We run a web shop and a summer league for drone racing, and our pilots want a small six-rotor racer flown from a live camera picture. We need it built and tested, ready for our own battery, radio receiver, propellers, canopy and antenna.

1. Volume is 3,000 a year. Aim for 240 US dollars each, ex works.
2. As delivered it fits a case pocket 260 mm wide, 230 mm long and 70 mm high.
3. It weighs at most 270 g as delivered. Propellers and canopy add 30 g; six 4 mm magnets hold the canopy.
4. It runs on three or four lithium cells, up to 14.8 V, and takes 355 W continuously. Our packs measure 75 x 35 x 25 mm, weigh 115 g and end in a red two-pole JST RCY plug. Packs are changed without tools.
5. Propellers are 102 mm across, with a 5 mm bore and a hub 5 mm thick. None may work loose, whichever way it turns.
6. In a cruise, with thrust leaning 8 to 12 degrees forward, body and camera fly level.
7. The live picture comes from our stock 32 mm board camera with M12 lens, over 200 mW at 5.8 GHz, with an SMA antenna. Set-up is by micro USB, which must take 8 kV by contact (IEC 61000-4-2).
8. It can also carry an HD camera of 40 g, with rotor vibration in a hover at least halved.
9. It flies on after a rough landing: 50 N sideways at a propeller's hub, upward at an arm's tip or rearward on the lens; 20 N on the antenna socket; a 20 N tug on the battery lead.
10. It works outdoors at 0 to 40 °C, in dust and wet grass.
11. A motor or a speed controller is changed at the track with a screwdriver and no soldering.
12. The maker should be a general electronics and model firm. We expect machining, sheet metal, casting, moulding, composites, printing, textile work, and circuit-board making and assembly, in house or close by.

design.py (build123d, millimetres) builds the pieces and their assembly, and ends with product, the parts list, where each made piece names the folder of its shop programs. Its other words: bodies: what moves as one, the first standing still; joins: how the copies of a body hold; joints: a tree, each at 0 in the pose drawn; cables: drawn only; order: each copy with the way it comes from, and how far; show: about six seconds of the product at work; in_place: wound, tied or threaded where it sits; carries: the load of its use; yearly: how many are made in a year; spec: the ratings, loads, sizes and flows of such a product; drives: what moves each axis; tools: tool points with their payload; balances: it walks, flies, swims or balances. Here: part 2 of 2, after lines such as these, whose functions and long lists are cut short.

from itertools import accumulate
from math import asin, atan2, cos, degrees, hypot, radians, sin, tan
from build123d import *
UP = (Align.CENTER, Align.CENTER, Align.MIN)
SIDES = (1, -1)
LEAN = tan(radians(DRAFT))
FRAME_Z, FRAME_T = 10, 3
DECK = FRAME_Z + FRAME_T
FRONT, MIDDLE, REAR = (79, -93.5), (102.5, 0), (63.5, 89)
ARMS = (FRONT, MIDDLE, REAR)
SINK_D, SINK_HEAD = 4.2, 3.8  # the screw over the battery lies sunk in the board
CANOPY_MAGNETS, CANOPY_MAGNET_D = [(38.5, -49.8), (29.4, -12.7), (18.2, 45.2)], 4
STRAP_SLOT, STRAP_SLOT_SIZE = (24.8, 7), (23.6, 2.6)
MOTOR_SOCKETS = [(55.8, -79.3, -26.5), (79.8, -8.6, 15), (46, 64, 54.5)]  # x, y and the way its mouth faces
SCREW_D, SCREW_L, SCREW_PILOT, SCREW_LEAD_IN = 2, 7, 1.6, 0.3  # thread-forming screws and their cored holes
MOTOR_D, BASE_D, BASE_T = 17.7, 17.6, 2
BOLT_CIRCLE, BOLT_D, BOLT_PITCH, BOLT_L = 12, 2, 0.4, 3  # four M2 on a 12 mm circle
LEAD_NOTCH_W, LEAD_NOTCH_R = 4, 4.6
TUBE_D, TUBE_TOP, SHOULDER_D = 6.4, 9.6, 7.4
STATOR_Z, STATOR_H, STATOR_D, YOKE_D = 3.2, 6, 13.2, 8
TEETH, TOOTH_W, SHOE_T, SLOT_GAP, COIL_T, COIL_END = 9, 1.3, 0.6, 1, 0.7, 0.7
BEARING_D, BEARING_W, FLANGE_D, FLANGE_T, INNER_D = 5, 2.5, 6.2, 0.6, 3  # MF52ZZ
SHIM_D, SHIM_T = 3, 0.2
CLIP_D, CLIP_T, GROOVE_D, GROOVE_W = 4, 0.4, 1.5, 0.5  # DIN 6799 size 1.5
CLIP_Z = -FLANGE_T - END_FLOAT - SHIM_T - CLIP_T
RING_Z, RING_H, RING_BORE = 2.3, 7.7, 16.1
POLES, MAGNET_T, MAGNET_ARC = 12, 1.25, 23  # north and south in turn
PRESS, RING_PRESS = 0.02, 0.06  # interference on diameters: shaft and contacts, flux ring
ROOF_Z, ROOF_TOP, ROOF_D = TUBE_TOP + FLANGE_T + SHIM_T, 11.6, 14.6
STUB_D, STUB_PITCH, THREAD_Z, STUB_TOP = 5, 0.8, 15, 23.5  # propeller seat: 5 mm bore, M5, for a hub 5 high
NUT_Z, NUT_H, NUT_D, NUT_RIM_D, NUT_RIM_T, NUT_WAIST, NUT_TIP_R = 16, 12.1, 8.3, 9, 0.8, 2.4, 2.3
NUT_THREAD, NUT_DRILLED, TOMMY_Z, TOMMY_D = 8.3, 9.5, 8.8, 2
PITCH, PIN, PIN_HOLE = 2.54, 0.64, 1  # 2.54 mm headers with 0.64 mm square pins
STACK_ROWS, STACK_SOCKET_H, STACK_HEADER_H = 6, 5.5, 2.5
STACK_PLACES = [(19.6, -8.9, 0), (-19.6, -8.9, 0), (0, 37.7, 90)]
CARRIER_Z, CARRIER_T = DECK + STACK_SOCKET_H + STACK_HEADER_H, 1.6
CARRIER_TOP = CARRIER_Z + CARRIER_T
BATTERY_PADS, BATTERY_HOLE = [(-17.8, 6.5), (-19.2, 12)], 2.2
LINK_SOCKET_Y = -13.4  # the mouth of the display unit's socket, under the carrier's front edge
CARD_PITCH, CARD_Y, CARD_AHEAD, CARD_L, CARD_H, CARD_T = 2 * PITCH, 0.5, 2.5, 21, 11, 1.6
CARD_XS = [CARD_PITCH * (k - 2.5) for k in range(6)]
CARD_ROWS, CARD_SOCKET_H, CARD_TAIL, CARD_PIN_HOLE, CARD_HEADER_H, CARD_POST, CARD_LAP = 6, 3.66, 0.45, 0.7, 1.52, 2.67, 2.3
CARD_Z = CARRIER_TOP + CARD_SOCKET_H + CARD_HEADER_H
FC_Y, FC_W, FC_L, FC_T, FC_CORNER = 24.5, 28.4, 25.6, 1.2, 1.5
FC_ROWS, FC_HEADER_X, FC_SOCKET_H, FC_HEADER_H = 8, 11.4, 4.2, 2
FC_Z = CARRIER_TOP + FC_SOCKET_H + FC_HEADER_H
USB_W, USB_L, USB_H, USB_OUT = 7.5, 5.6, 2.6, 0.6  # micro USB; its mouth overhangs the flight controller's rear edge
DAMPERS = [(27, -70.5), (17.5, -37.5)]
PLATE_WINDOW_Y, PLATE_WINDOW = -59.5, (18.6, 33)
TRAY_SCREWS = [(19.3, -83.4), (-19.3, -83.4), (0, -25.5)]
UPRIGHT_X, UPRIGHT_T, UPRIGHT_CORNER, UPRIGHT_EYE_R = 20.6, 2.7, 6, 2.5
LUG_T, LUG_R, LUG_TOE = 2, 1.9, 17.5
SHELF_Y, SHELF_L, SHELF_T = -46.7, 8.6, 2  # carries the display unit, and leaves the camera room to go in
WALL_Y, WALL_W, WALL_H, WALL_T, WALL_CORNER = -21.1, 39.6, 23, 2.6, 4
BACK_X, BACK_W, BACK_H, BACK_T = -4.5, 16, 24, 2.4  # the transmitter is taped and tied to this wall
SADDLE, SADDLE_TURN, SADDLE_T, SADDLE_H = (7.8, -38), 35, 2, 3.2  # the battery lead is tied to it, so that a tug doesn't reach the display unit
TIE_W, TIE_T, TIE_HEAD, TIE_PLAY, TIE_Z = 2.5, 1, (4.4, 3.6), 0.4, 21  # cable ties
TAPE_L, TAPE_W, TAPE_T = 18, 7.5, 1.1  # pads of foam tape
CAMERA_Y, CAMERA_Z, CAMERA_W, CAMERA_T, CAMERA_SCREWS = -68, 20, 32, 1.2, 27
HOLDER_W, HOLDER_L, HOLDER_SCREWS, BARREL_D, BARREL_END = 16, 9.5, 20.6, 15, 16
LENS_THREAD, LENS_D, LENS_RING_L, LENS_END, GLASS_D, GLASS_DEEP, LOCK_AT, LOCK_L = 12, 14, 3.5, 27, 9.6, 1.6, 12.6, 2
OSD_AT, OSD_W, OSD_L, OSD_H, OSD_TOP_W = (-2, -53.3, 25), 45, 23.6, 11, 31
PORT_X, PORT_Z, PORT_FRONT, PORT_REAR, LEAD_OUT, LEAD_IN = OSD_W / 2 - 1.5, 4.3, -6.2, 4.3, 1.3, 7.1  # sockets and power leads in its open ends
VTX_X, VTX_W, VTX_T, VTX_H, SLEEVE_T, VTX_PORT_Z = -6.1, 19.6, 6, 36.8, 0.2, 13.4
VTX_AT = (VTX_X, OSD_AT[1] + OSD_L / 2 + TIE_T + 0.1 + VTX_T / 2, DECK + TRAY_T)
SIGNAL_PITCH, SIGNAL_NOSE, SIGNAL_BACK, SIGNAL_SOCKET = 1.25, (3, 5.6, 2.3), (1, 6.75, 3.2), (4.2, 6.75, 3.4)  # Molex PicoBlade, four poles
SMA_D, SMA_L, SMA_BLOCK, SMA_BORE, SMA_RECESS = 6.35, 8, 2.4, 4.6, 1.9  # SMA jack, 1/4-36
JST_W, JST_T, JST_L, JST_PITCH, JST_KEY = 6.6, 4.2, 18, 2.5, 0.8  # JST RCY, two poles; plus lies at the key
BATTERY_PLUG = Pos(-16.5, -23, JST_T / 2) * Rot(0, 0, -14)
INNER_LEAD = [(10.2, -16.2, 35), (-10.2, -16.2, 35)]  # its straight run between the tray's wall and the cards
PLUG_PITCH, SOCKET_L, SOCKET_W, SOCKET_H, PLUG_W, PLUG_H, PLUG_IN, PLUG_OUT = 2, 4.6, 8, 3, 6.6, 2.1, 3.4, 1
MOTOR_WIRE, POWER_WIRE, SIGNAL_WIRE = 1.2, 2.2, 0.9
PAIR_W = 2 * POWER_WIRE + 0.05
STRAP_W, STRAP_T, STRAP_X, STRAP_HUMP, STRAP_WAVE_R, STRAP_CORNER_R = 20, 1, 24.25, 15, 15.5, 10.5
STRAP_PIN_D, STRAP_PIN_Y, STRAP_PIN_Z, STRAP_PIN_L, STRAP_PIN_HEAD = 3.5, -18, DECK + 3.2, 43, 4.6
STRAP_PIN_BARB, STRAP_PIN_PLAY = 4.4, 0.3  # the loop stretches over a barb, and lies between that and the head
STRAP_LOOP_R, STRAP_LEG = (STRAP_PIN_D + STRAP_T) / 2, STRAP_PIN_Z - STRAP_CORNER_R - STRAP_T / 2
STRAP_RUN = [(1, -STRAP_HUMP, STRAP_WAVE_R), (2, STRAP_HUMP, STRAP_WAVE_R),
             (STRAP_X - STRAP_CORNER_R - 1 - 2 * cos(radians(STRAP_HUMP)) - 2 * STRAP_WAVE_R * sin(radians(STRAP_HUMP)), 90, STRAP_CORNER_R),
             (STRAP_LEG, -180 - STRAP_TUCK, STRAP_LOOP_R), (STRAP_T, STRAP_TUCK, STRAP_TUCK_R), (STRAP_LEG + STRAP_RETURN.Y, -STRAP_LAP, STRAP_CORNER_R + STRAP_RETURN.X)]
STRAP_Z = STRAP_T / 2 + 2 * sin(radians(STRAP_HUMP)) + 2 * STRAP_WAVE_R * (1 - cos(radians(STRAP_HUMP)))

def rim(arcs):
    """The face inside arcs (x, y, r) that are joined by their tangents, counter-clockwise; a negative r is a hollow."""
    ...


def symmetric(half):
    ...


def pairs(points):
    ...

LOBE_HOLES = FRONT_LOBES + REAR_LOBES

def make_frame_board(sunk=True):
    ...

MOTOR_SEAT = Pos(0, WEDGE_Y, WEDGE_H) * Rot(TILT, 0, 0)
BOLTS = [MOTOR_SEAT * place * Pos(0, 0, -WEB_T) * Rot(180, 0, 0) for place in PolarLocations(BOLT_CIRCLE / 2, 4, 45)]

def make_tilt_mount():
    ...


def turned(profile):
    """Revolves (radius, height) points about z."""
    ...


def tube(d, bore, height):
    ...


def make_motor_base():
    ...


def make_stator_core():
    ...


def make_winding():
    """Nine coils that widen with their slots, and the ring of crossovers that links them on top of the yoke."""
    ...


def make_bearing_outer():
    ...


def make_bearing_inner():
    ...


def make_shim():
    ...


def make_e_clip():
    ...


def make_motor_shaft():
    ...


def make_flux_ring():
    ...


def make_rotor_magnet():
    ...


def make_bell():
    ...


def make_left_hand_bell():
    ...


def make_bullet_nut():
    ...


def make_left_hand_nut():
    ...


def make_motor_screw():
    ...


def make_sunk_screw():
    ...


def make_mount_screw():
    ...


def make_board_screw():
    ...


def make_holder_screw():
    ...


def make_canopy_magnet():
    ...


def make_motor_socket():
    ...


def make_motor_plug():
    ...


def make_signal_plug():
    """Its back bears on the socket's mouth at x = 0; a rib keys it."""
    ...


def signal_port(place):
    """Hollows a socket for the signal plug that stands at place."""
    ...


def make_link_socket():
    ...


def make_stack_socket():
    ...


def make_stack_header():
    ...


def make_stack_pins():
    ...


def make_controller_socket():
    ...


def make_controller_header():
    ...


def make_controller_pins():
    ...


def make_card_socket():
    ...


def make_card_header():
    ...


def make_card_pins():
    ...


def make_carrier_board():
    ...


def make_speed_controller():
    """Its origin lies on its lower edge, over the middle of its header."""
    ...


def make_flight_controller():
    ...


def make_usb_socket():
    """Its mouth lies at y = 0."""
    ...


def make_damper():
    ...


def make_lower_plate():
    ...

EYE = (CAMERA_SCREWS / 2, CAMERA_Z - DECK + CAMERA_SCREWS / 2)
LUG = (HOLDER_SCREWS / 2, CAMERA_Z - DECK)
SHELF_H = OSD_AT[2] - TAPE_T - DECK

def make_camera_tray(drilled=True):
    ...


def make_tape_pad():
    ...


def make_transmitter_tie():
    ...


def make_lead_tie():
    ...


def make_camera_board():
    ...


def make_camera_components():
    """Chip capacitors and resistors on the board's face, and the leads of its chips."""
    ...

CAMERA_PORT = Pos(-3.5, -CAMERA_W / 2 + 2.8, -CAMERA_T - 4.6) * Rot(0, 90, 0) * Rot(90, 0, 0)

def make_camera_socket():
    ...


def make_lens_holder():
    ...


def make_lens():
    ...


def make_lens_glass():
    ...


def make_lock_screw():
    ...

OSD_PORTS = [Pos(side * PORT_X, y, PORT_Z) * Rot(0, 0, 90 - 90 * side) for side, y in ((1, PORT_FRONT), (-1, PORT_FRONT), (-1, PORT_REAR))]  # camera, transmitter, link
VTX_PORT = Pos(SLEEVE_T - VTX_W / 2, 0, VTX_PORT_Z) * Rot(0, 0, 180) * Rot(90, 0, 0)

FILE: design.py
def make_display_unit():
    """Board, shield and plugs under their shrink sleeve, which falls away toward the open ends."""
    with BuildPart() as part:
        with BuildSketch(Plane.XZ):
            add(symmetric([(OSD_W / 2 - 1, 1, 1), (OSD_W / 2 - 2, OSD_H - 4, 2), (OSD_TOP_W / 2, OSD_H - 3.2, 3)]))
        extrude(amount=OSD_L / 2, both=True)
        fillet(part.faces().filter_by(Axis.Y).edges(), 0.9)
        with BuildSketch(Plane.XY.offset(OSD_H - 1)):
            RectangleRounded(OSD_TOP_W - 1.5, OSD_L - 2.6, 1)
        extrude(amount=1)
        with Locations(pairs([(OSD_W / 2, 0)])), Locations((0, 0, PORT_Z)):
            Box(OSD_W - 2 * PORT_X, OSD_L - 4, 5, mode=Mode.SUBTRACT)
        for port in OSD_PORTS:
            signal_port(port)
        with Locations([(PORT_X, y, PORT_Z) for y in (LEAD_OUT, LEAD_IN)]):
            Box(4, PAIR_W + 0.1, POWER_WIRE + 0.2, mode=Mode.SUBTRACT)
    return part.part


def make_transmitter():
    """Its board, with the shielded radio module behind and the channel switch in front."""
    w, t = VTX_W - 2 * SLEEVE_T, VTX_T - 2 * SLEEVE_T
    with BuildPart() as part:
        Box(w, 1.2, VTX_H, align=UP)
        with Locations((0, 0, 8)):
            Box(w - 1.6, t / 2, VTX_H - 10, align=(Align.CENTER, Align.MIN, Align.MIN))
        for x, z, wide, high, proud in ((4, 28.5, 5.4, 8.4, t / 2 - 0.3), (-4.6, 30.5, 9, 4, 1.6), (0, 10, 6, 6, t / 2)):
            with Locations((x, 0, z)):
                Box(wide, proud, high, align=(Align.CENTER, Align.MAX, Align.CENTER))
        with Locations(VTX_PORT):
            Box(*SIGNAL_SOCKET, align=(Align.MAX, Align.CENTER, Align.CENTER))
        signal_port(VTX_PORT)
    return part.part


def make_transmitter_contacts():
    """Switch levers, leads and capacitors on its face."""
    front = -VTX_T / 2 + SLEEVE_T
    with BuildPart() as part:
        with Locations(Plane.XZ.offset(-front - 0.3)), Locations((4, 28.5)), GridLocations(0, 1.5, 1, 5):
            Box(1, 0.8, 0.3, align=UP)
        with Locations(Plane.XZ.offset(0.6)):
            with Locations((4, 28.5)), GridLocations(7, 1.5, 2, 5):
                Box(1.6, 0.6, 0.5, align=UP)
            with Locations((-4.6, 34.6)), GridLocations(1.3, 0, 7, 1):
                Box(0.6, 2.2, 0.4, align=UP)
            with Locations((4.4, 21), (-2, 21)):
                Box(3.6, 2, 1.6, align=UP)
    return part.part


def make_transmitter_sleeve():
    with BuildPart() as part:
        with BuildSketch():
            RectangleRounded(VTX_W, VTX_T, 1)
            RectangleRounded(VTX_W - 2 * SLEEVE_T, VTX_T - 2 * SLEEVE_T, 1 - SLEEVE_T, mode=Mode.SUBTRACT)
        extrude(amount=VTX_H)
        with Locations(VTX_PORT):
            Box(2, SIGNAL_BACK[1] + 0.4, SIGNAL_BACK[2] + 0.4, mode=Mode.SUBTRACT)
    return part.part


def make_antenna_socket():
    with BuildPart() as part:
        Box(SMA_D, SMA_D, SMA_BLOCK, align=UP)
        with Locations((0, 0, SMA_BLOCK)):
            Cylinder(SMA_D / 2 - 0.5, SMA_L, align=UP)
            with Locations([(0, 0, 1.6 + 0.7 * k) for k in range(8)]):
                Cone(SMA_D / 2, SMA_D / 2 - 0.45, 0.6, align=UP)
        with Locations((0, 0, SMA_BLOCK + SMA_L)):
            Hole(SMA_BORE / 2, SMA_L)
    return part.part


def make_antenna_insulator():
    return tube(SMA_BORE, 1.3, SMA_L - SMA_RECESS)


def keyed_nose():
    """The section in which a power plug enters its socket; the corners beside the plus pole are cut off."""
    w, t = JST_W / 2 - 0.6, JST_T / 2 - 0.6
    return rim([(w, -t, 0), (w, t, 0), (JST_KEY - w, t, 0), (-w, t - JST_KEY, 0), (-w, JST_KEY - t, 0), (JST_KEY - w, -t, 0)])


def make_power_socket():
    """The shrouded half of a power plug pair; its wires enter at x = 0."""
    lying = (Align.MAX, Align.CENTER, Align.CENTER)
    with BuildPart() as part:
        Box(JST_L, JST_W, JST_T, align=lying)
        chamfer(part.edges().filter_by(Axis.X), 0.3)
        with BuildSketch(Plane.YZ.offset(-JST_L / 2 + 1.5)):
            Rectangle(JST_W + 1, JST_T + 1)
            Rectangle(JST_W - 0.3, JST_T - 0.3, mode=Mode.SUBTRACT)
        extrude(amount=0.25, mode=Mode.SUBTRACT)
        with BuildSketch(Plane.YZ.offset(-JST_L)):
            add(keyed_nose())
        extrude(amount=JST_L / 2, mode=Mode.SUBTRACT)
        with GridLocations(0, JST_PITCH, 1, 2):
            Box(2, POWER_WIRE + 0.1, POWER_WIRE + 0.3, align=lying, mode=Mode.SUBTRACT)
            with Locations((-JST_L / 2, 0)):
                Box(5, PIN, PIN, align=lying)
    return part.part


def make_battery_strap():
    with BuildPart() as part:
        with BuildSketch(Plane.XZ):
            at, way, edges = Vector(0, STRAP_Z), Vector(1, 0), {1: [], -1: []}
            for length, angle, radius in STRAP_RUN:
                left, start = way.rotate(Axis.Z, 90), at + way * length
                centre = Axis(start + left * (radius if angle > 0 else -radius), (0, 0, 1))
                for side, line in edges.items():
                    a, b = (p + left * (side * STRAP_T / 2) for p in (at, start))
                    line += [Edge.make_line(a, b), Edge.make_three_point_arc(b, *(centre.position + (b - centre.position).rotate(Axis.Z, angle * f) for f in (0.5, 1)))]
                at, way = centre.position + (start - centre.position).rotate(Axis.Z, angle), way.rotate(Axis.Z, angle)
            ends = [Edge.make_line(edges[1][k] @ t, edges[-1][k] @ t) for k, t in ((0, 0), (-1, 1))]
            add(Face(Wire(edges[1] + edges[-1] + ends)))
        extrude(amount=STRAP_W / 2, both=True)
        mirror(about=Plane.YZ)
    return part.part


def make_strap_pin():
    r, head, barb = STRAP_PIN_D / 2, STRAP_PIN_HEAD / 2, STRAP_PIN_BARB / 2
    front, rear = (STRAP_SLOT[1] - STRAP_PIN_Y + side * (STRAP_W / 2 + STRAP_PIN_PLAY) for side in (-1, 1))
    return turned([(0, 0), (r - 0.5, 0), (head, 5), (head, front - 0.6), (r, front), (r, rear), (barb, rear + 0.2), (barb, rear + 1.5), (r - 0.5, STRAP_PIN_L), (0, STRAP_PIN_L)])


# Where things stand. Motors count front, middle, rear, on the +x side first.
TIPS = [Pos(x, y, DECK) for x, y in pairs(ARMS)]
AXES = [tip * MOTOR_SEAT for tip in TIPS]
SPINS = (-1, 1, 1, -1, -1, 1)  # counter-clockwise from above
BASES = [axis * Rot(0, 0, turn) for axis, turn in zip(AXES, (90, 90, 180, 0, 180, 0))]  # the leads leave between two ears
ROTORS = [axis * Rot(0, 0, turn) for axis, turn in zip(AXES, (-95, -80, -95, -55, -52, -55))]
NUTS = [axis * Pos(0, 0, NUT_Z) * Rot(0, 0, turn) for axis, turn in zip(AXES, (-80, 30, 50, 70, 25, -35))]
BEARINGS = [axis * seat for axis in AXES for seat in (Location(), Pos(0, 0, TUBE_TOP) * Rot(180, 0, 0))]
SHIMS = [axis * Pos(0, 0, z) for axis in AXES for z in (CLIP_Z + CLIP_T, ROOF_Z - SHIM_T)]
SOCKETS = [Pos(side * x, y, FRAME_Z) * Rot(0, 0, turn if side > 0 else 180 - turn) * Rot(180, 0, 0) for x, y, turn in MOTOR_SOCKETS for side in SIDES]
PLUGS = [socket * Pos(SOCKET_L / 2, 0, SOCKET_H / 2) for socket in SOCKETS]
STACKS = [Location((x, y, DECK), turn) for x, y, turn in STACK_PLACES]
CAMERA = Pos(0, CAMERA_Y, CAMERA_Z) * Rot(90, 0, 0)
FROM_BELOW = Pos(0, 0, -FRAME_T) * Rot(180, 0, 0)
LINK_SOCKET = Pos(0, LINK_SOCKET_Y, CARRIER_Z) * Rot(0, 0, -90) * Rot(180, 0, 0)
# Each loom's plug at the display unit, then its other plug: camera, transmitter, link
SIGNAL_PLUGS = [plug for port, far in zip(OSD_PORTS, (CAMERA * CAMERA_PORT, Pos(VTX_AT) * VTX_PORT, LINK_SOCKET * Pos(0, 0, SIGNAL_SOCKET[2] / 2))) for plug in (Pos(OSD_AT) * port, far)]
TAPES = [*[Pos(side * (TAPE_L + 0.6) / 2, SHELF_Y, DECK + SHELF_H) for side in SIDES],
         *[Pos(BACK_X + side * TAPE_W / 2, VTX_AT[1] + VTX_T / 2, DECK + BACK_H - 2 - TAPE_L / 2) * Rot(-90, 0, 90) for side in SIDES]]


def loom(colours, d, points, first, last, pitches=(0, 0)):
    """Wires side by side along points. first and last are (direction, across) at the two ends: at both, the colours lie in turn along across."""
    points = [Vector(p) for p in points]
    ways = [Vector(first[0]), *((c - b).normalized() + (b - a).normalized() for a, b, c in zip(points, points[1:], points[2:])), Vector(last[0])]
    ways, across = [way.normalized() for way in ways], [Vector(first[1])]
    for before, way in zip(ways, ways[1:]):
        across.append(across[-1] - (before + way) * (across[-1].dot(way) / (1 + before.dot(way))))
    twist = degrees(atan2(across[-1].cross(Vector(last[1])).dot(ways[-1]), across[-1].dot(Vector(last[1]))))
    run = [0, *accumulate((b - a).length for a, b in zip(points, points[1:]))]
    across = [side.rotate(Axis((0, 0, 0), way), twist * far / run[-1]) for side, way, far in zip(across, ways, run)]
    gaps = [max(pitch, d + 0.05) for pitch in (pitches[0], *[0] * (len(points) - 2), pitches[1])]
    return [{"d": d, "finish": f"{colour} plastic",
             "through": [["airframe", list(p + side * gap * (k - (len(colours) - 1) / 2)), list(way)] for p, way, side, gap in zip(points, ways, across, gaps)]}
            for k, colour in enumerate(colours) if colour]


# Each motor lead loops round its arm's edge; points are from the arm tip's centre on the deck, for the +x side.
LEAD_LOOPS = [[(-0.5, 14, 4.5), (-2.5, 17.5, 1), (-5.5, 16.5, -4.5), (-12.5, 11, -6)],
              [(-15, 1, 4), (-20.5, 6, 0.5), (-17.5, 7, -6.5), (-13.5, -0.5, -8)],
              [(-15, -1, 2.5), (-18.5, -5, -1), (-16.5, -11, -5.5), (-14.5, -17, -5.5)]]


def motor_lead(k):
    """Black, red and white lie the same way round at every motor and in every plug."""
    base, plug, side = BASES[k], PLUGS[k], SIDES[k % 2]
    out, up = base.x_axis.direction, base.z_axis.direction
    start = [(base * Pos(r, 0, z)).position for r, z in ((LEAD_NOTCH_R + 0.8, STATOR_Z - COIL_END - 0.6), (BASE_D / 2 + 0.6, 0.9))]
    loop = [TIPS[k].position + Vector(side * x, y, z) for x, y, z in LEAD_LOOPS[k // 2]]
    return loom(("black", "red", "white"), MOTOR_WIRE, [*start, *loop, (plug * Pos(PLUG_OUT - 0.8, 0, 0)).position],
                (out - up * 0.35, -base.y_axis.direction), (-plug.x_axis.direction, plug.y_axis.direction), (0, PLUG_PITCH))


def power_leads():
    """Red is plus: it lies at the battery plug's keyed side, and ends on the carrier's first battery pad."""
    x, y, z = OSD_AT
    pair, aft, out, inward = ("red", "black"), (0, 1, 0), (1, 0, 0), (-1, 0, 0)
    plus, minus = (Vector(*pad, CARRIER_TOP) for pad in BATTERY_PADS)
    tied = (*SADDLE, DECK - SADDLE_H - POWER_WIRE / 2)
    # The inner lead is one pair of wires, laid out in two halves that meet in its straight run
    rise = loom(pair, POWER_WIRE, [(x + PORT_X - 1.8, y + LEAD_OUT, z + PORT_Z), (26.5, -53.5, 25.5), (29.5, -58, 17), (27.5, -57, 8.5), (27.5, -50, 2.5), (27.5, -37, 2.5),
                                   (24.5, -28.5, 8), (24, -25.5, 16), (24.5, -23, 27), (19.5, -17.5, 33.5), INNER_LEAD[0]], (out, aft), (inward, aft))
    fall = loom(pair, POWER_WIRE, [INNER_LEAD[1], (-18, -12.5, 35), (-20.5, -3.5, 35), (-19.5, 4, 32), (plus + minus) / 2],
                (inward, aft), ((0, 0, -1), (minus - plus).normalized()), (0, (minus - plus).length))
    return [
        *loom(pair, POWER_WIRE, [(x + PORT_X - 1.8, y + LEAD_IN, z + PORT_Z), (26.5, -47, 23.5), (26, -51, 14), (20, -51.5, 9), (12, -46, 8), tied,
                                 (1, -31, 7.5), (-6.5, -26.5, 3.5), (BATTERY_PLUG * Pos(-1.8, 0)).position], (out, aft),
              (-BATTERY_PLUG.x_axis.direction, BATTERY_PLUG.y_axis.direction), (0, JST_PITCH)),
        *[{**a, "through": a["through"] + b["through"]} for a, b in zip(rise, fall)],
    ]


# Colours from pole 1 on, and the way from the display unit to camera, transmitter and carrier
SIGNAL_LOOMS = [(("white", "yellow", "red", "black"), [(24.5, -59.5, 26.5), (24, -57, 21), (14.5, -55.5, 20), (5, -54, 11), (-1.5, -55, 7.5)]),
                (("yellow", "white", "red", "black"), [(-30, -57, 29.5), (-31, -47, 28), (-25, -39, 28.5)]),
                (("red", "white", "yellow", None), [(-29.5, -51, 23), (-29.5, -57, 14.5), (-24, -55.5, 9.5), (-23.5, -41, 7.5), (-23, -32.5, 9), (-24.5, -25, 15),
                                                    (-21.5, -19, 18), (-11, -17.5, 19), (-3, -17.5, 19.5)])]


def signal_lead(k):
    (colours, way), near, far = SIGNAL_LOOMS[k], SIGNAL_PLUGS[2 * k], SIGNAL_PLUGS[2 * k + 1]
    return loom(colours, SIGNAL_WIRE, [(near * Pos(0.2, 0)).position, *way, (far * Pos(0.2, 0)).position], (near.x_axis.direction, near.y_axis.direction),
                (-far.x_axis.direction, far.y_axis.direction), (SIGNAL_PITCH, SIGNAL_PITCH))


if __name__ == "__main__":
    mount, base, core, winding = make_tilt_mount(), make_motor_base(), make_stator_core(), make_winding()
    outer, inner, shim, clip, shaft = make_bearing_outer(), make_bearing_inner(), make_shim(), make_e_clip(), make_motor_shaft()
    ring, magnet, bell, nut = make_flux_ring(), make_rotor_magnet(), make_bell(), make_bullet_nut()
    left_bell, left_nut, signal_plug, tape = make_left_hand_bell(), make_left_hand_nut(), make_signal_plug(), make_tape_pad()
    motor_screw, mount_screw, board_screw, holder_screw = make_motor_screw(), make_mount_screw(), make_board_screw(), make_holder_screw()
    motor_socket, motor_plug, canopy_magnet = make_motor_socket(), make_motor_plug(), make_canopy_magnet()
    stack_socket, stack_header, stack_pins = make_stack_socket(), make_stack_header(), make_stack_pins()
    fc_socket, fc_header, fc_pins = make_controller_socket(), make_controller_header(), make_controller_pins()
    card_socket, card_header, card_pins, card = make_card_socket(), make_card_header(), make_card_pins(), make_speed_controller()
    damper, strap_pin = make_damper(), make_strap_pin()
    assembly = Compound(children=[
        Pos(0, 0, FRAME_Z) * make_frame_board(),  # Frame board-1
        *[Pos(x, y, FRAME_Z) * canopy_magnet for x, y in pairs(CANOPY_MAGNETS)],  # Canopy magnet
        *[place * motor_socket for place in SOCKETS],  # Motor socket
        *[place * motor_plug for place in PLUGS],  # Motor plug
        *[tip * mount for tip in TIPS],  # Tilt mount
        *[tip * Pos(x, y) * FROM_BELOW * Rot(0, 0, 35 * k) * mount_screw for tip in TIPS for k, (x, y) in enumerate(LOBE_HOLES)],  # Mount screw
        *[tip * bolt * motor_screw for tip in TIPS for bolt in BOLTS],  # Motor screw
        *[place * base for place in BASES],  # Motor base
        *[place * Pos(0, 0, STATOR_Z) * core for place in BASES],  # Stator core
        *[place * Pos(0, 0, STATOR_Z) * winding for place in BASES],  # Winding
        *[place * outer for place in BEARINGS],  # Bearing outer ring
        *[place * Pos(0, 0, -FLANGE_T) * inner for place in BEARINGS],  # Bearing inner ring
        *[place * shim for place in SHIMS],  # Shim
        *[rotor * Pos(0, 0, CLIP_Z) * clip for rotor in ROTORS],  # E-clip
        *[rotor * shaft for rotor in ROTORS],  # Motor shaft
        *[rotor * bell for rotor, spin in zip(ROTORS, SPINS) if spin > 0],  # Bell
        *[rotor * left_bell for rotor, spin in zip(ROTORS, SPINS) if spin < 0],  # Left-hand bell
        *[rotor * Pos(0, 0, RING_Z) * ring for rotor in ROTORS],  # Flux ring
        *[rotor * Pos(0, 0, STATOR_Z) * Rot(0, 0, 360 / POLES * k - MAGNET_ARC / 2) * magnet for rotor in ROTORS for k in range(POLES)],  # Rotor magnet
        *[place * nut for place, spin in zip(NUTS, SPINS) if spin > 0],  # Bullet nut
        *[place * left_nut for place, spin in zip(NUTS, SPINS) if spin < 0],  # Left-hand nut
        *[place * stack_socket for place in STACKS],  # Stack socket
        *[place * Pos(0, 0, STACK_SOCKET_H) * stack_header for place in STACKS],  # Stack header
        *[place * Pos(0, 0, STACK_SOCKET_H) * stack_pins for place in STACKS],  # Stack pins
        Pos(0, 0, CARRIER_Z) * make_carrier_board(),  # Carrier board-1
        *[Pos(x, CARD_Y, CARRIER_TOP) * card_socket for x in CARD_XS],  # Card socket
        *[Pos(x, CARD_Y, CARRIER_TOP + CARD_SOCKET_H) * card_header for x in CARD_XS],  # Card header
        *[Pos(x, CARD_Y, CARRIER_TOP + CARD_SOCKET_H) * card_pins for x in CARD_XS],  # Card pins
        *[Plane.YZ.offset(x - CARD_T / 2).location * Pos(CARD_Y, CARD_Z) * card for x in CARD_XS],  # Speed controller
        LINK_SOCKET * make_link_socket(),  # Link socket-1
        *[Pos(side * FC_HEADER_X, FC_Y, CARRIER_TOP) * fc_socket for side in SIDES],  # Controller socket
        *[Pos(side * FC_HEADER_X, FC_Y, CARRIER_TOP + FC_SOCKET_H) * fc_header for side in SIDES],  # Controller header
        *[Pos(side * FC_HEADER_X, FC_Y, CARRIER_TOP + FC_SOCKET_H) * fc_pins for side in SIDES],  # Controller pins
        Pos(0, FC_Y, FC_Z) * make_flight_controller(),  # Flight controller-1
        Pos(0, FC_Y + FC_L / 2 + USB_OUT, FC_Z + FC_T) * make_usb_socket(),  # USB socket-1
        Pos(0, STRAP_SLOT[1], 0) * make_battery_strap(),  # Battery strap-1
        *[Pos(side * (STRAP_X + STRAP_LOOP_R), STRAP_PIN_Y, STRAP_PIN_Z) * Rot(-90, 0, 0) * strap_pin for side in SIDES],  # Strap pin
        Pos(0, 0, DECK) * make_camera_tray(),  # Camera tray-1
        *[Pos(x, y, DECK) * FROM_BELOW * mount_screw for x, y in TRAY_SCREWS[:2]],  # Mount screw
        Pos(*TRAY_SCREWS[2], FRAME_Z + (SINK_D - SINK_HEAD) / 2) * Rot(180, 0, 0) * make_sunk_screw(),  # Sunk screw-1
        *[Pos(x, y, 0) * damper for x, y in pairs(DAMPERS)],  # Damper

        Location() * make_lower_plate(),  # Lower plate-1
        CAMERA * make_camera_board(),  # Camera board-1
        CAMERA * make_camera_components(),  # Camera components-1
        CAMERA * make_camera_socket(),  # Camera socket-1
        CAMERA * make_lens_holder(),  # Lens holder-1
        CAMERA * make_lens(),  # Lens-1
        CAMERA * Pos(0, 0, LENS_END - GLASS_DEEP) * make_lens_glass(),  # Lens glass-1
        CAMERA * Pos(0, LENS_THREAD / 2 + LOCK_L - PRESS, LOCK_AT) * Rot(-90, 0, 0) * make_lock_screw(),  # Lock screw-1
        *[CAMERA * Pos(side * EYE[0], CAMERA_SCREWS / 2, UPRIGHT_T - 2 * EYE[1] * LEAN) * board_screw for side in SIDES],  # Board screw
        *[CAMERA * Pos(side * LUG[0], 0, HOLDER_L + LUG_T - 2 * LUG[1] * LEAN) * holder_screw for side in SIDES],  # Holder screw
        Pos(OSD_AT) * make_display_unit(),  # Display unit-1
        Pos(VTX_AT) * make_transmitter(),  # Transmitter-1
        Pos(VTX_AT) * make_transmitter_contacts(),  # Transmitter contacts-1
        Pos(VTX_AT) * make_transmitter_sleeve(),  # Transmitter sleeve-1
        Pos(VTX_AT) * Pos(-VTX_X, 0.3, VTX_H) * make_antenna_socket(),  # Antenna socket-1
        Pos(VTX_AT) * Pos(-VTX_X, 0.3, VTX_H + SMA_BLOCK) * make_antenna_insulator(),  # Antenna insulator-1
        *[place * tape for place in TAPES],  # Tape pad
        Pos(VTX_X, VTX_AT[1], DECK + TIE_Z) * make_transmitter_tie(),  # Transmitter tie-1
        Location((*SADDLE, DECK), SADDLE_TURN) * Rot(90, 0, 0) * make_lead_tie(),  # Lead tie-1
        *[place * signal_plug for place in SIGNAL_PLUGS],  # Signal plug
        BATTERY_PLUG * make_power_socket(),  # Power socket-1
    ])

NAMES = ["front left", "front right", "middle left", "middle right", "rear left", "rear right"]  # as the pilot sees them
LEANING = list(AXES[0].z_axis.direction)
ABOVE, BELOW, AHEAD = [0, 0, 1], [0, 0, -1], [0, -1, 0]
UNDER = [-v for v in LEANING]
STATOR = "wound brushless stator 1306, 9 teeth, 3100 KV, 4 A, 6 A peak, with three leads"
BEARING = "flanged ball bearing MF52ZZ 2x5x2.5"
STACK_HEADER = "pin header 2x6, 2.54 mm, 3 A a pin"
CARD_HEADER = "low-profile pin header Samtec TLW 2x6, 2.54 mm, 4 A a pin, one pin left out"
CABLE_TIE = "cable tie 100 x 2.5, 80 N"
FC_HEADER = "low-profile board-to-board header 2x8, 2.54 mm, red, one pin left out"
FPV_CAMERA = "FPV board camera 32 x 32, 12 V 1 W, with M12 lens"
TRANSMITTER = "video transmitter 5.8 GHz 200 mW, 5 V 2 W, SMA"
SIGNAL_SOCKETS = [socket for far in ("Camera socket-1", "Transmitter-1", "Link socket-1") for socket in ("Display unit-1", far)]


def copies(name, count, first=1):
    return [f"{name}-{first + k}" for k in range(count)]


def of_motor(name, k, count=1):
    return copies(name, count, count * k + 1)


def thread(male, d, pitch, start, end):
    return {"male": male, "d": d, "pitch": pitch, "from": list(start), "to": list(end)}


def bell_and_nut(k):
    number = SPINS[:k + 1].count(SPINS[k])
    return [f"{name}-{number}" for name in (("Bell", "Bullet nut") if SPINS[k] > 0 else ("Left-hand bell", "Left-hand nut"))]


def rotor_copies(k):
    return bell_and_nut(k) + [copy for name, count in (("Flux ring", 1), ("Rotor magnet", POLES), ("Motor shaft", 1), ("E-clip", 1), ("Shim", 2), ("Bearing inner ring", 2))
                              for copy in of_motor(name, k, count)]


def motor_joins(k):
    n, (bell, _) = k + 1, bell_and_nut(k)
    return [[f"Motor socket-{n}", "Frame board-1", "solder"], [f"Motor plug-{n}", f"Motor socket-{n}", "press"], [f"Canopy magnet-{n}", "Frame board-1", "glue"],
            [f"Stator core-{n}", f"Motor base-{n}", "glue"], [f"Flux ring-{n}", bell, "press"], [f"Motor shaft-{n}", bell, "press"],
            [f"E-clip-{n}", f"Motor shaft-{n}", "snap"], *[[copy, f"Flux ring-{n}", "glue"] for copy in of_motor("Rotor magnet", k, POLES)],
            *[[copy, f"Motor base-{n}", "glue"] for copy in of_motor("Bearing outer ring", k, 2)],
            # The shaft is a push fit in the inner rings, which their balls hold in place; with the clip off the rotor pulls out
            *[[copy, f"Motor shaft-{n}", "press"] for copy in of_motor("Bearing inner ring", k, 2)],
            [f"Card socket-{n}", "Carrier board-1", "solder"], [f"Card pins-{n}", f"Speed controller-{n}", "solder"], [f"Card pins-{n}", f"Card socket-{n}", "press"],
            [f"Signal plug-{n}", SIGNAL_SOCKETS[k], "press"]]


def put(items, way, travel):
    return {"put": [items] if isinstance(items, str) else items, "from": list(way), "travel": travel}


def motor_steps(k):
    # Each finished rotor is spun on a balancer and trimmed to G6.3 with epoxy between its magnets; that has no step here
    n, (low, high), (bell, nut) = k + 1, (2 * k + 1, 2 * k + 2), bell_and_nut(k)
    return [{"group": f"rotor {n}", "steps": [{"put": [bell]}, put(f"Flux ring-{n}", UNDER, 10), put(f"Motor shaft-{n}", UNDER, 20),
                                              put(of_motor("Rotor magnet", k, POLES), UNDER, 15), put(f"Shim-{high}", UNDER, 15)]},
            {"group": f"motor {n}", "steps": [{"put": [f"Motor base-{n}"]}, put([f"Bearing outer ring-{low}", f"Bearing inner ring-{low}"], UNDER, 5),
                                              put([f"Bearing outer ring-{high}", f"Bearing inner ring-{high}"], LEANING, 5),
                                              put([f"Stator core-{n}", f"Winding-{n}"], LEANING, 10), put(f"@rotor {n}", LEANING, 15), put(f"Shim-{low}", UNDER, 5),
                                              put(f"E-clip-{n}", -ROTORS[k].x_axis.direction, 15), put(f"Tilt mount-{n}", UNDER, 10),
                                              put(of_motor("Motor screw", k, 4), UNDER, 10), put(nut, LEANING, 10)]},
            put(f"@motor {n}", ABOVE, 15), put(of_motor("Mount screw", k, 4), BELOW, 12), put(f"Motor plug-{n}", PLUGS[k].x_axis.direction, 5)]


CAMERA_PARTS = [f"{name}-1" for name in ("Camera board", "Camera components", "Camera socket", "Lens holder", "Lens", "Lens glass", "Lock screw")]
TRANSMITTER_PARTS = [f"{name}-1" for name in ("Transmitter", "Transmitter contacts", "Transmitter sleeve", "Antenna socket", "Antenna insulator")]
BLACK, ANODISED = "black plastic", "black anodised"

product = {
    "name": "Mini FPV racing hexacopter frame",
    "yearly": 3000,
    "pieces": {
        "Frame board": {"folder": "frame_board", "material": "FR4", "finish": "black mask"},
        "Carrier board": {"folder": "carrier_board", "material": "FR4", "finish": "black mask"},
        "Speed controller": {"folder": "speed_controller", "material": "FR4", "finish": "black mask"},
        "Flight controller": {"folder": "flight_controller", "material": "FR4", "finish": "black mask"},
        "Tilt mount": {"folder": "tilt_mount", "material": "PA6-GF30", "finish": BLACK},
        "Motor base": {"folder": "motor_base", "material": "aluminium 6061-T6", "finish": ANODISED},
        "Bell": {"folder": "bell", "material": "aluminium 6061-T6", "finish": ANODISED,
                 "threads": [thread(True, STUB_D, STUB_PITCH, (0, 0, STUB_TOP), (0, 0, THREAD_Z))]},
        "Bullet nut": {"folder": "bullet_nut", "material": "aluminium 6061-T6", "finish": ANODISED,
                       "threads": [thread(False, STUB_D, STUB_PITCH, (0, 0, 0), (0, 0, NUT_THREAD))]},
        "Left-hand bell": {"folder": "left_hand_bell", "material": "aluminium 6061-T6", "finish": ANODISED,
                           "threads": [{**thread(True, STUB_D, STUB_PITCH, (0, 0, STUB_TOP), (0, 0, THREAD_Z)), "left": True}]},
        "Left-hand nut": {"folder": "left_hand_nut", "material": "aluminium 6061-T6", "finish": ANODISED,
                          "threads": [{**thread(False, STUB_D, STUB_PITCH, (0, 0, 0), (0, 0, NUT_THREAD)), "left": True}]},
        "Flux ring": {"folder": "flux_ring", "material": "mild steel S235", "finish": "black paint"},
        "Motor shaft": {"folder": "motor_shaft", "material": "stainless steel 420", "finish": "stainless steel"},
        "Camera tray": {"folder": "camera_tray", "material": "PA6", "finish": BLACK},
        "Lower plate": {"folder": "lower_plate", "material": "PA6", "finish": BLACK},
        "Damper": {"folder": "damper", "material": "silicone", "finish": "#2f9e3f rubber"},
        "Battery strap": {"folder": "battery_strap", "material": "fabric", "finish": "#b4adb3 fabric"},
        "Strap pin": {"folder": "strap_pin", "material": "PA6-GF30", "finish": BLACK},
        "Stator core": {"bought": STATOR, "material": "electrical steel M270-35A", "finish": "dark grey paint", "grams": 2.5},
        "Winding": {"bought": STATOR, "material": "copper", "finish": "copper", "grams": 1.4},
        "Rotor magnet": {"bought": "neodymium arc magnet N48SH, 6 x 3 x 1.25", "material": "neodymium", "finish": "nickel", "grams": 0.17},
        "Bearing outer ring": {"bought": BEARING, "material": "steel", "finish": "steel", "grams": 0.16},
        "Bearing inner ring": {"bought": BEARING, "material": "steel", "finish": "steel", "grams": 0.07},
        "Shim": {"bought": "brass shim washer 2 x 3 x 0.2", "material": "brass", "finish": "brass"},
        "E-clip": {"bought": "DIN6799 1.5", "finish": "blackened steel"},
        # Tightened to 0.05 N m, which puts 15 MPa on the nylon
        "Motor screw": {"bought": "wafer-head screw M2x3, head 4 x 0.5, cross recess, black zinc plated, with locking patch", "material": "steel", "finish": "blackened steel",
                        "grams": 0.11, "threads": [thread(True, BOLT_D, BOLT_PITCH, (0, 0, 0), (0, 0, -BOLT_L))]},
        "Sunk screw": {"bought": "countersunk thread-forming screw 2x7, cross recess, black zinc plated", "material": "steel", "finish": "blackened steel", "grams": 0.17,
                       "threads": [thread(True, SCREW_D, -0.8, (0, 0, (SCREW_D - SINK_HEAD) / 2), (0, 0, -SCREW_L))]},
        "Mount screw": {"bought": "slotted flange-head thread-forming screw 2x7, black zinc plated", "material": "steel", "finish": "blackened steel", "grams": 0.35,
                        "threads": [thread(True, SCREW_D, -0.8, (0, 0, 0), (0, 0, -SCREW_L))]},
        "Board screw": {"bought": "ISO7045 M2x4", "finish": "blackened steel"},
        "Holder screw": {"bought": "ISO7045 M1.6x5", "finish": "zinc steel"},
        "Canopy magnet": {"bought": "MAGNET 4x3", "finish": "nickel"},
        "Motor socket": {"bought": "surface-mount wire-to-board socket, 3 poles, 2 mm, 6.5 A", "material": "PA6", "finish": "#efe9dc plastic", "grams": 0.25},
        "Motor plug": {"bought": "crimp plug, 3 poles, 2 mm, 6.5 A, keyed", "material": "PA6", "finish": "#efe9dc plastic", "grams": 0.15},
        "Stack socket": {"bought": "low-profile pin socket 2x6, 2.54 mm, 3 A a pin", "material": "PBT-GF30", "finish": "dark grey plastic", "grams": 0.9},
        "Stack header": {"bought": STACK_HEADER, "material": "PBT-GF30", "finish": BLACK, "grams": 0.3},
        "Stack pins": {"bought": STACK_HEADER, "material": "brass", "finish": "tin", "grams": 0.4},
        "Card socket": {"bought": "low-profile pin socket Samtec HLE-106-02-DV-TE 2x6, 2.54 mm, 4 A a pin, with key plug", "material": "PBT-GF30", "finish": BLACK, "grams": 0.5},
        "Card header": {"bought": CARD_HEADER, "material": "PBT-GF30", "finish": BLACK, "grams": 0.15},
        "Card pins": {"bought": CARD_HEADER, "material": "brass", "finish": "tin", "grams": 0.25},
        "Link socket": {"bought": "Molex PicoBlade socket 53261-0471, 4 poles", "material": "PA6", "finish": "#e6d8c0 plastic", "grams": 0.15},
        "Signal plug": {"bought": "Molex PicoBlade crimp plug 51021-0400, 4 poles, keyed", "material": "PA6", "finish": "#efe9dc plastic", "grams": 0.06},
        "Tape pad": {"bought": "double-sided acrylic foam tape VHB 4941, pad 18 x 7.5 x 1.1", "material": "foam", "finish": "dark grey foam", "grams": 0.11},
        "Transmitter tie": {"bought": CABLE_TIE, "material": "PA6", "finish": BLACK, "grams": 0.22},
        "Lead tie": {"bought": CABLE_TIE, "material": "PA6", "finish": BLACK, "grams": 0.14},
        "Controller socket": {"bought": "low-profile board-to-board socket 2x8, 2.54 mm, red, with key plug", "material": "PBT-GF30", "finish": "#c8283a plastic", "grams": 0.8},
        "Controller header": {"bought": FC_HEADER, "material": "PBT-GF30", "finish": "#c8283a plastic", "grams": 0.3},
        "Controller pins": {"bought": FC_HEADER, "material": "brass", "finish": "tin", "grams": 0.4},
        "Camera board": {"bought": FPV_CAMERA, "material": "FR4", "finish": BLACK, "grams": 4,
                         "threads": [thread(False, 2, 0.4, (x, y, 0), (x, y, -CAMERA_T - 1.4)) for x, y in pairs([(EYE[0], CAMERA_SCREWS / 2)])]},
        "Camera components": {"bought": FPV_CAMERA, "material": "ceramic", "finish": "tin", "grams": 0.4},
        "Camera socket": {"bought": FPV_CAMERA, "material": "PA6", "finish": "#e6d8c0 plastic", "grams": 0.4},
        "Lens holder": {"bought": FPV_CAMERA, "material": "PC", "finish": BLACK, "grams": 2.3,
                        "threads": [thread(False, 1.6, 0.35, (x, 0, HOLDER_L), (x, 0, HOLDER_L - 5)) for x in (LUG[0], -LUG[0])]
                        + [thread(False, LENS_THREAD, 0.5, (0, 0, BARREL_END), (0, 0, 1)), thread(False, 1.6, 0.35, (0, BARREL_D / 2, LOCK_AT), (0, LENS_THREAD / 2, LOCK_AT))]},
        "Lens": {"bought": FPV_CAMERA, "material": "aluminium", "finish": ANODISED, "grams": 4.5,
                 "threads": [thread(True, LENS_THREAD, 0.5, (0, 0, HOLDER_L), (0, 0, LENS_END - LENS_RING_L))]},
        "Lens glass": {"bought": FPV_CAMERA, "material": "glass", "finish": "#3a2a2a glass", "grams": 0.3},
        "Lock screw": {"bought": FPV_CAMERA, "material": "steel", "finish": "zinc steel",
                       "threads": [thread(True, 1.6, 0.35, (0, 0, 0), (0, 0, -LOCK_L))]},
        "Display unit": {"bought": "on-screen display and power unit with 50 A current sensor, 2 to 4 cells, 5 V and 12 V out", "material": "FR4", "finish": BLACK, "grams": 15},
        "Transmitter": {"bought": TRANSMITTER, "material": "FR4", "finish": "#23282b plastic", "grams": 6},
        "Transmitter contacts": {"bought": TRANSMITTER, "material": "ceramic", "finish": "tin", "grams": 0.3},
        "Transmitter sleeve": {"bought": TRANSMITTER, "material": "PVC", "finish": "clear", "grams": 0.5},
        "Antenna socket": {"bought": TRANSMITTER, "material": "brass", "finish": "gold", "grams": 1.8},
        "Antenna insulator": {"bought": TRANSMITTER, "material": "PTFE", "finish": "white plastic", "grams": 0.2},
        "Power socket": {"bought": "JST RCY power socket, 2 poles", "material": "PA6", "finish": "#d22a35 plastic", "grams": 0.6},
        "USB socket": {"bought": "micro USB type B socket, surface-mount", "material": "steel", "finish": "steel", "grams": 0.3},
    },
    "bodies": {"airframe": ["Frame board-1"], **{f"{name} rotor": rotor_copies(k) for k, name in enumerate(NAMES)}},
    "joins": [*[join for k in range(6) for join in motor_joins(k)],
              *[join for n in (1, 2, 3) for join in ([f"Stack socket-{n}", "Frame board-1", "solder"], [f"Stack pins-{n}", "Carrier board-1", "solder"],
                                                     [f"Stack pins-{n}", f"Stack socket-{n}", "press"])],
              *[join for n in (1, 2) for join in ([f"Controller socket-{n}", "Carrier board-1", "solder"], [f"Controller pins-{n}", "Flight controller-1", "solder"],
                                                  [f"Controller pins-{n}", f"Controller socket-{n}", "press"], ["Battery strap-1", f"Strap pin-{n}", "sew"])],
              # The strap is sewn to itself round each pin, and the dampers are buttoned through their holes
              *[[damper, plate, "snap"] for damper in copies("Damper", 4) for plate in ("Camera tray-1", "Lower plate-1")],
              ["Camera socket-1", "Camera board-1", "solder"], ["Camera components-1", "Camera board-1", "solder"], ["Transmitter contacts-1", "Transmitter-1", "solder"],
              ["Antenna socket-1", "Transmitter-1", "solder"], ["Antenna insulator-1", "Antenna socket-1", "crimp"], ["Lens glass-1", "Lens-1", "glue"],
              *[[tape, piece, "glue"] for tape, unit in zip(copies("Tape pad", 4), ["Display unit-1"] * 2 + ["Transmitter sleeve-1"] * 2) for piece in (unit, "Camera tray-1")],
              ["Transmitter tie-1", "Transmitter sleeve-1", "tie"], ["Transmitter tie-1", "Camera tray-1", "tie"], ["Lead tie-1", "Camera tray-1", "tie"],
              ["Link socket-1", "Carrier board-1", "solder"], ["USB socket-1", "Flight controller-1", "solder"]],
    "joints": [{"name": name, "type": "hinge", "on": "airframe", "moves": f"{name} rotor", "at": list(axis.position), "axis": LEANING} for name, axis in zip(NAMES, AXES)],
    # 3100 rpm/V: 3.1 mN m an ampere, 4 A rated and an estimated 6 A for a moment; 34,000 rpm unloaded on three cells, and on four with the duty capped at 75%
    "drives": [{"joint": name, "by": [f"Stator core-{k + 1}", f"Flux ring-{k + 1}"], "rated": 0.012, "peak": 0.018, "speed": 204000} for k, name in enumerate(NAMES)],
    # The optional HD camera is strapped to the damped plate through its window
    "tools": [{"on": "Lower plate-1", "at": [0, PLATE_WINDOW_Y, 0], "payload_kg": 0.04}],
    "balances": True,  # it flies, once propellers and battery are on
    # HD camera and battery in a turn of 5 g
    "carries": [{"on": ["Lower plate-1"], "newtons": 2}, {"on": copies("Strap pin", 2), "newtons": 6}],
    # Battery rail, 11.1 to 14.8 V, 24 A rated and 36 A peak: battery plug, display unit (50 A current sensor), soldered lead, carrier planes (36 A), six speed controllers (6 A each).
    # Each motor: its speed controller, two card pins and two stack pins a phase, frame tracks, motor socket, three-wire lead. The boards' copper gives each place its spin.
    # 5 V, 0.5 A from the carrier's converter, behind a 1 A fuse: flight controller and receiver socket. Flight controller and speed controllers make their own 3.3 V.
    # The converter and the USB socket each feed that rail through a diode, so USB alone leaves the battery rail and the motors dead.
    # A TVS array under the flight controller guards the USB socket's two data lines
    # 12 V, 0.1 A and 5 V, 0.4 A from the display unit: camera and transmitter, each by a four-wire loom; a three-wire link brings it the flight controller's data.
    # Each wire of that link has a resistor on the carrier, so that no motor current returns through it
    # There are no brakes or encoders, and the speed controllers are set to let the rotors coast down, so that braking loosens no nut. The motors stop on disarming or loss of signal; the battery plug is the hard cut-off.
    # The battery rail has no fuse; the flight controller reads its voltage and warns before the cells run low.
    "cables": [*[wire for k in range(6) for wire in motor_lead(k)], *power_leads(), *[wire for k in range(3) for wire in signal_lead(k)]],
    "order": [{"put": ["Frame board-1"]}, put(copies("Motor socket", 6), BELOW, 8), put(copies("Stack socket", 3), ABOVE, 8), put(copies("Canopy magnet", 6), ABOVE, 8),
              *[step for k in range(6) for step in motor_steps(k)],
              {"put": ["Battery strap-1"], "in_place": "threaded"}, put(copies("Strap pin", 2), AHEAD, 45),
              {"group": "carrier", "steps": [{"put": ["Carrier board-1"]}, *[put([f"Stack header-{n}", f"Stack pins-{n}"], BELOW, 8) for n in (1, 2, 3)],
                                             *[put(copy, ABOVE, 8) for copy in copies("Card socket", 6)], put(copies("Controller socket", 2), ABOVE, 8),
                                             put("Link socket-1", BELOW, 8), put("Signal plug-6", AHEAD, 5)]},
              put("@carrier", ABOVE, 15),
              *[step for n in range(1, 7) for step in ({"group": f"card {n}", "steps": [{"put": [f"Speed controller-{n}"]}, put([f"Card header-{n}", f"Card pins-{n}"], BELOW, 8)]},
                                                       put(f"@card {n}", ABOVE, 15))],
              {"group": "controller", "steps": [{"put": ["Flight controller-1"]}, *[put([f"Controller header-{n}", f"Controller pins-{n}"], BELOW, 8) for n in (1, 2)],
                                                put("USB socket-1", ABOVE, 5)]},
              put("@controller", ABOVE, 15),
              put("Camera tray-1", ABOVE, 10), put(copies("Mount screw", 2, 25), BELOW, 12), put("Sunk screw-1", BELOW, 12),
              {"put": CAMERA_PARTS, "path": [[0, 10, 0], [0, 0, 40]]}, put(copies("Board screw", 2), AHEAD, 10), put(copies("Holder screw", 2), AHEAD, 10),
              put(copies("Damper", 4), BELOW, 16), put(copies("Tape pad", 2), ABOVE, 15), *[{"put": [tape], "path": [[0, -2, 0], [0, 0, 25]]} for tape in copies("Tape pad", 2, 3)],
              put(TRANSMITTER_PARTS, ABOVE, 25), {"put": ["Transmitter tie-1"], "in_place": "tied"}, put("Display unit-1", ABOVE, 15),
              *[put(f"Signal plug-{k + 1}", plug.x_axis.direction, 5) for k, plug in enumerate(SIGNAL_PLUGS[:5])],
              {"put": ["Lead tie-1"], "in_place": "tied"}, put("Lower plate-1", BELOW, 10),
              put("Power socket-1", BELOW, 10)],
    "show": [{"move": {name: spin * turn for name, spin, turn in zip(NAMES, SPINS, turns)}, "seconds": 2, "steady": True}
             for turns in ([720] * 6, [1440, 1440, 1800, 1800, 2160, 2160], [2880, 2160, 2520, 3240, 3600, 2880])],
    "spec": {"grams": 235, "size": [228, 206, 63], "volts": 14.8, "watts": 355, "mates": [["Bell-1", "M5"]],
             # Knocks of a rough landing, about 12 g on the flying mass: on a nut, an arm's tip, the lens and the tray's wall
             "loads": [{"on": "Left-hand nut-1", "newtons": 50, "way": [0, 1, 0], "at": list((NUTS[0] * Pos(0, 0, NUT_WAIST)).position)},
                       {"on": "Frame board-1", "newtons": 50, "way": ABOVE, "at": [*MIDDLE, FRAME_Z]},
                       {"on": "Lens-1", "newtons": 50, "way": [0, 1, 0], "at": [0, CAMERA_Y - LENS_END, CAMERA_Z]},
                       {"on": "Camera tray-1", "newtons": 50, "way": AHEAD, "at": [0, WALL_Y, DECK + WALL_H]},
                       # A fingertip on the antenna socket, and a tug on the battery lead
                       {"on": "Antenna socket-1", "newtons": 20, "way": [0, 1, 0], "at": [0, VTX_AT[1], VTX_AT[2] + VTX_H + SMA_L]},
                       {"on": "Lead tie-1", "newtons": 20, "way": BELOW, "at": [*SADDLE, DECK - SADDLE_H]}]},
}
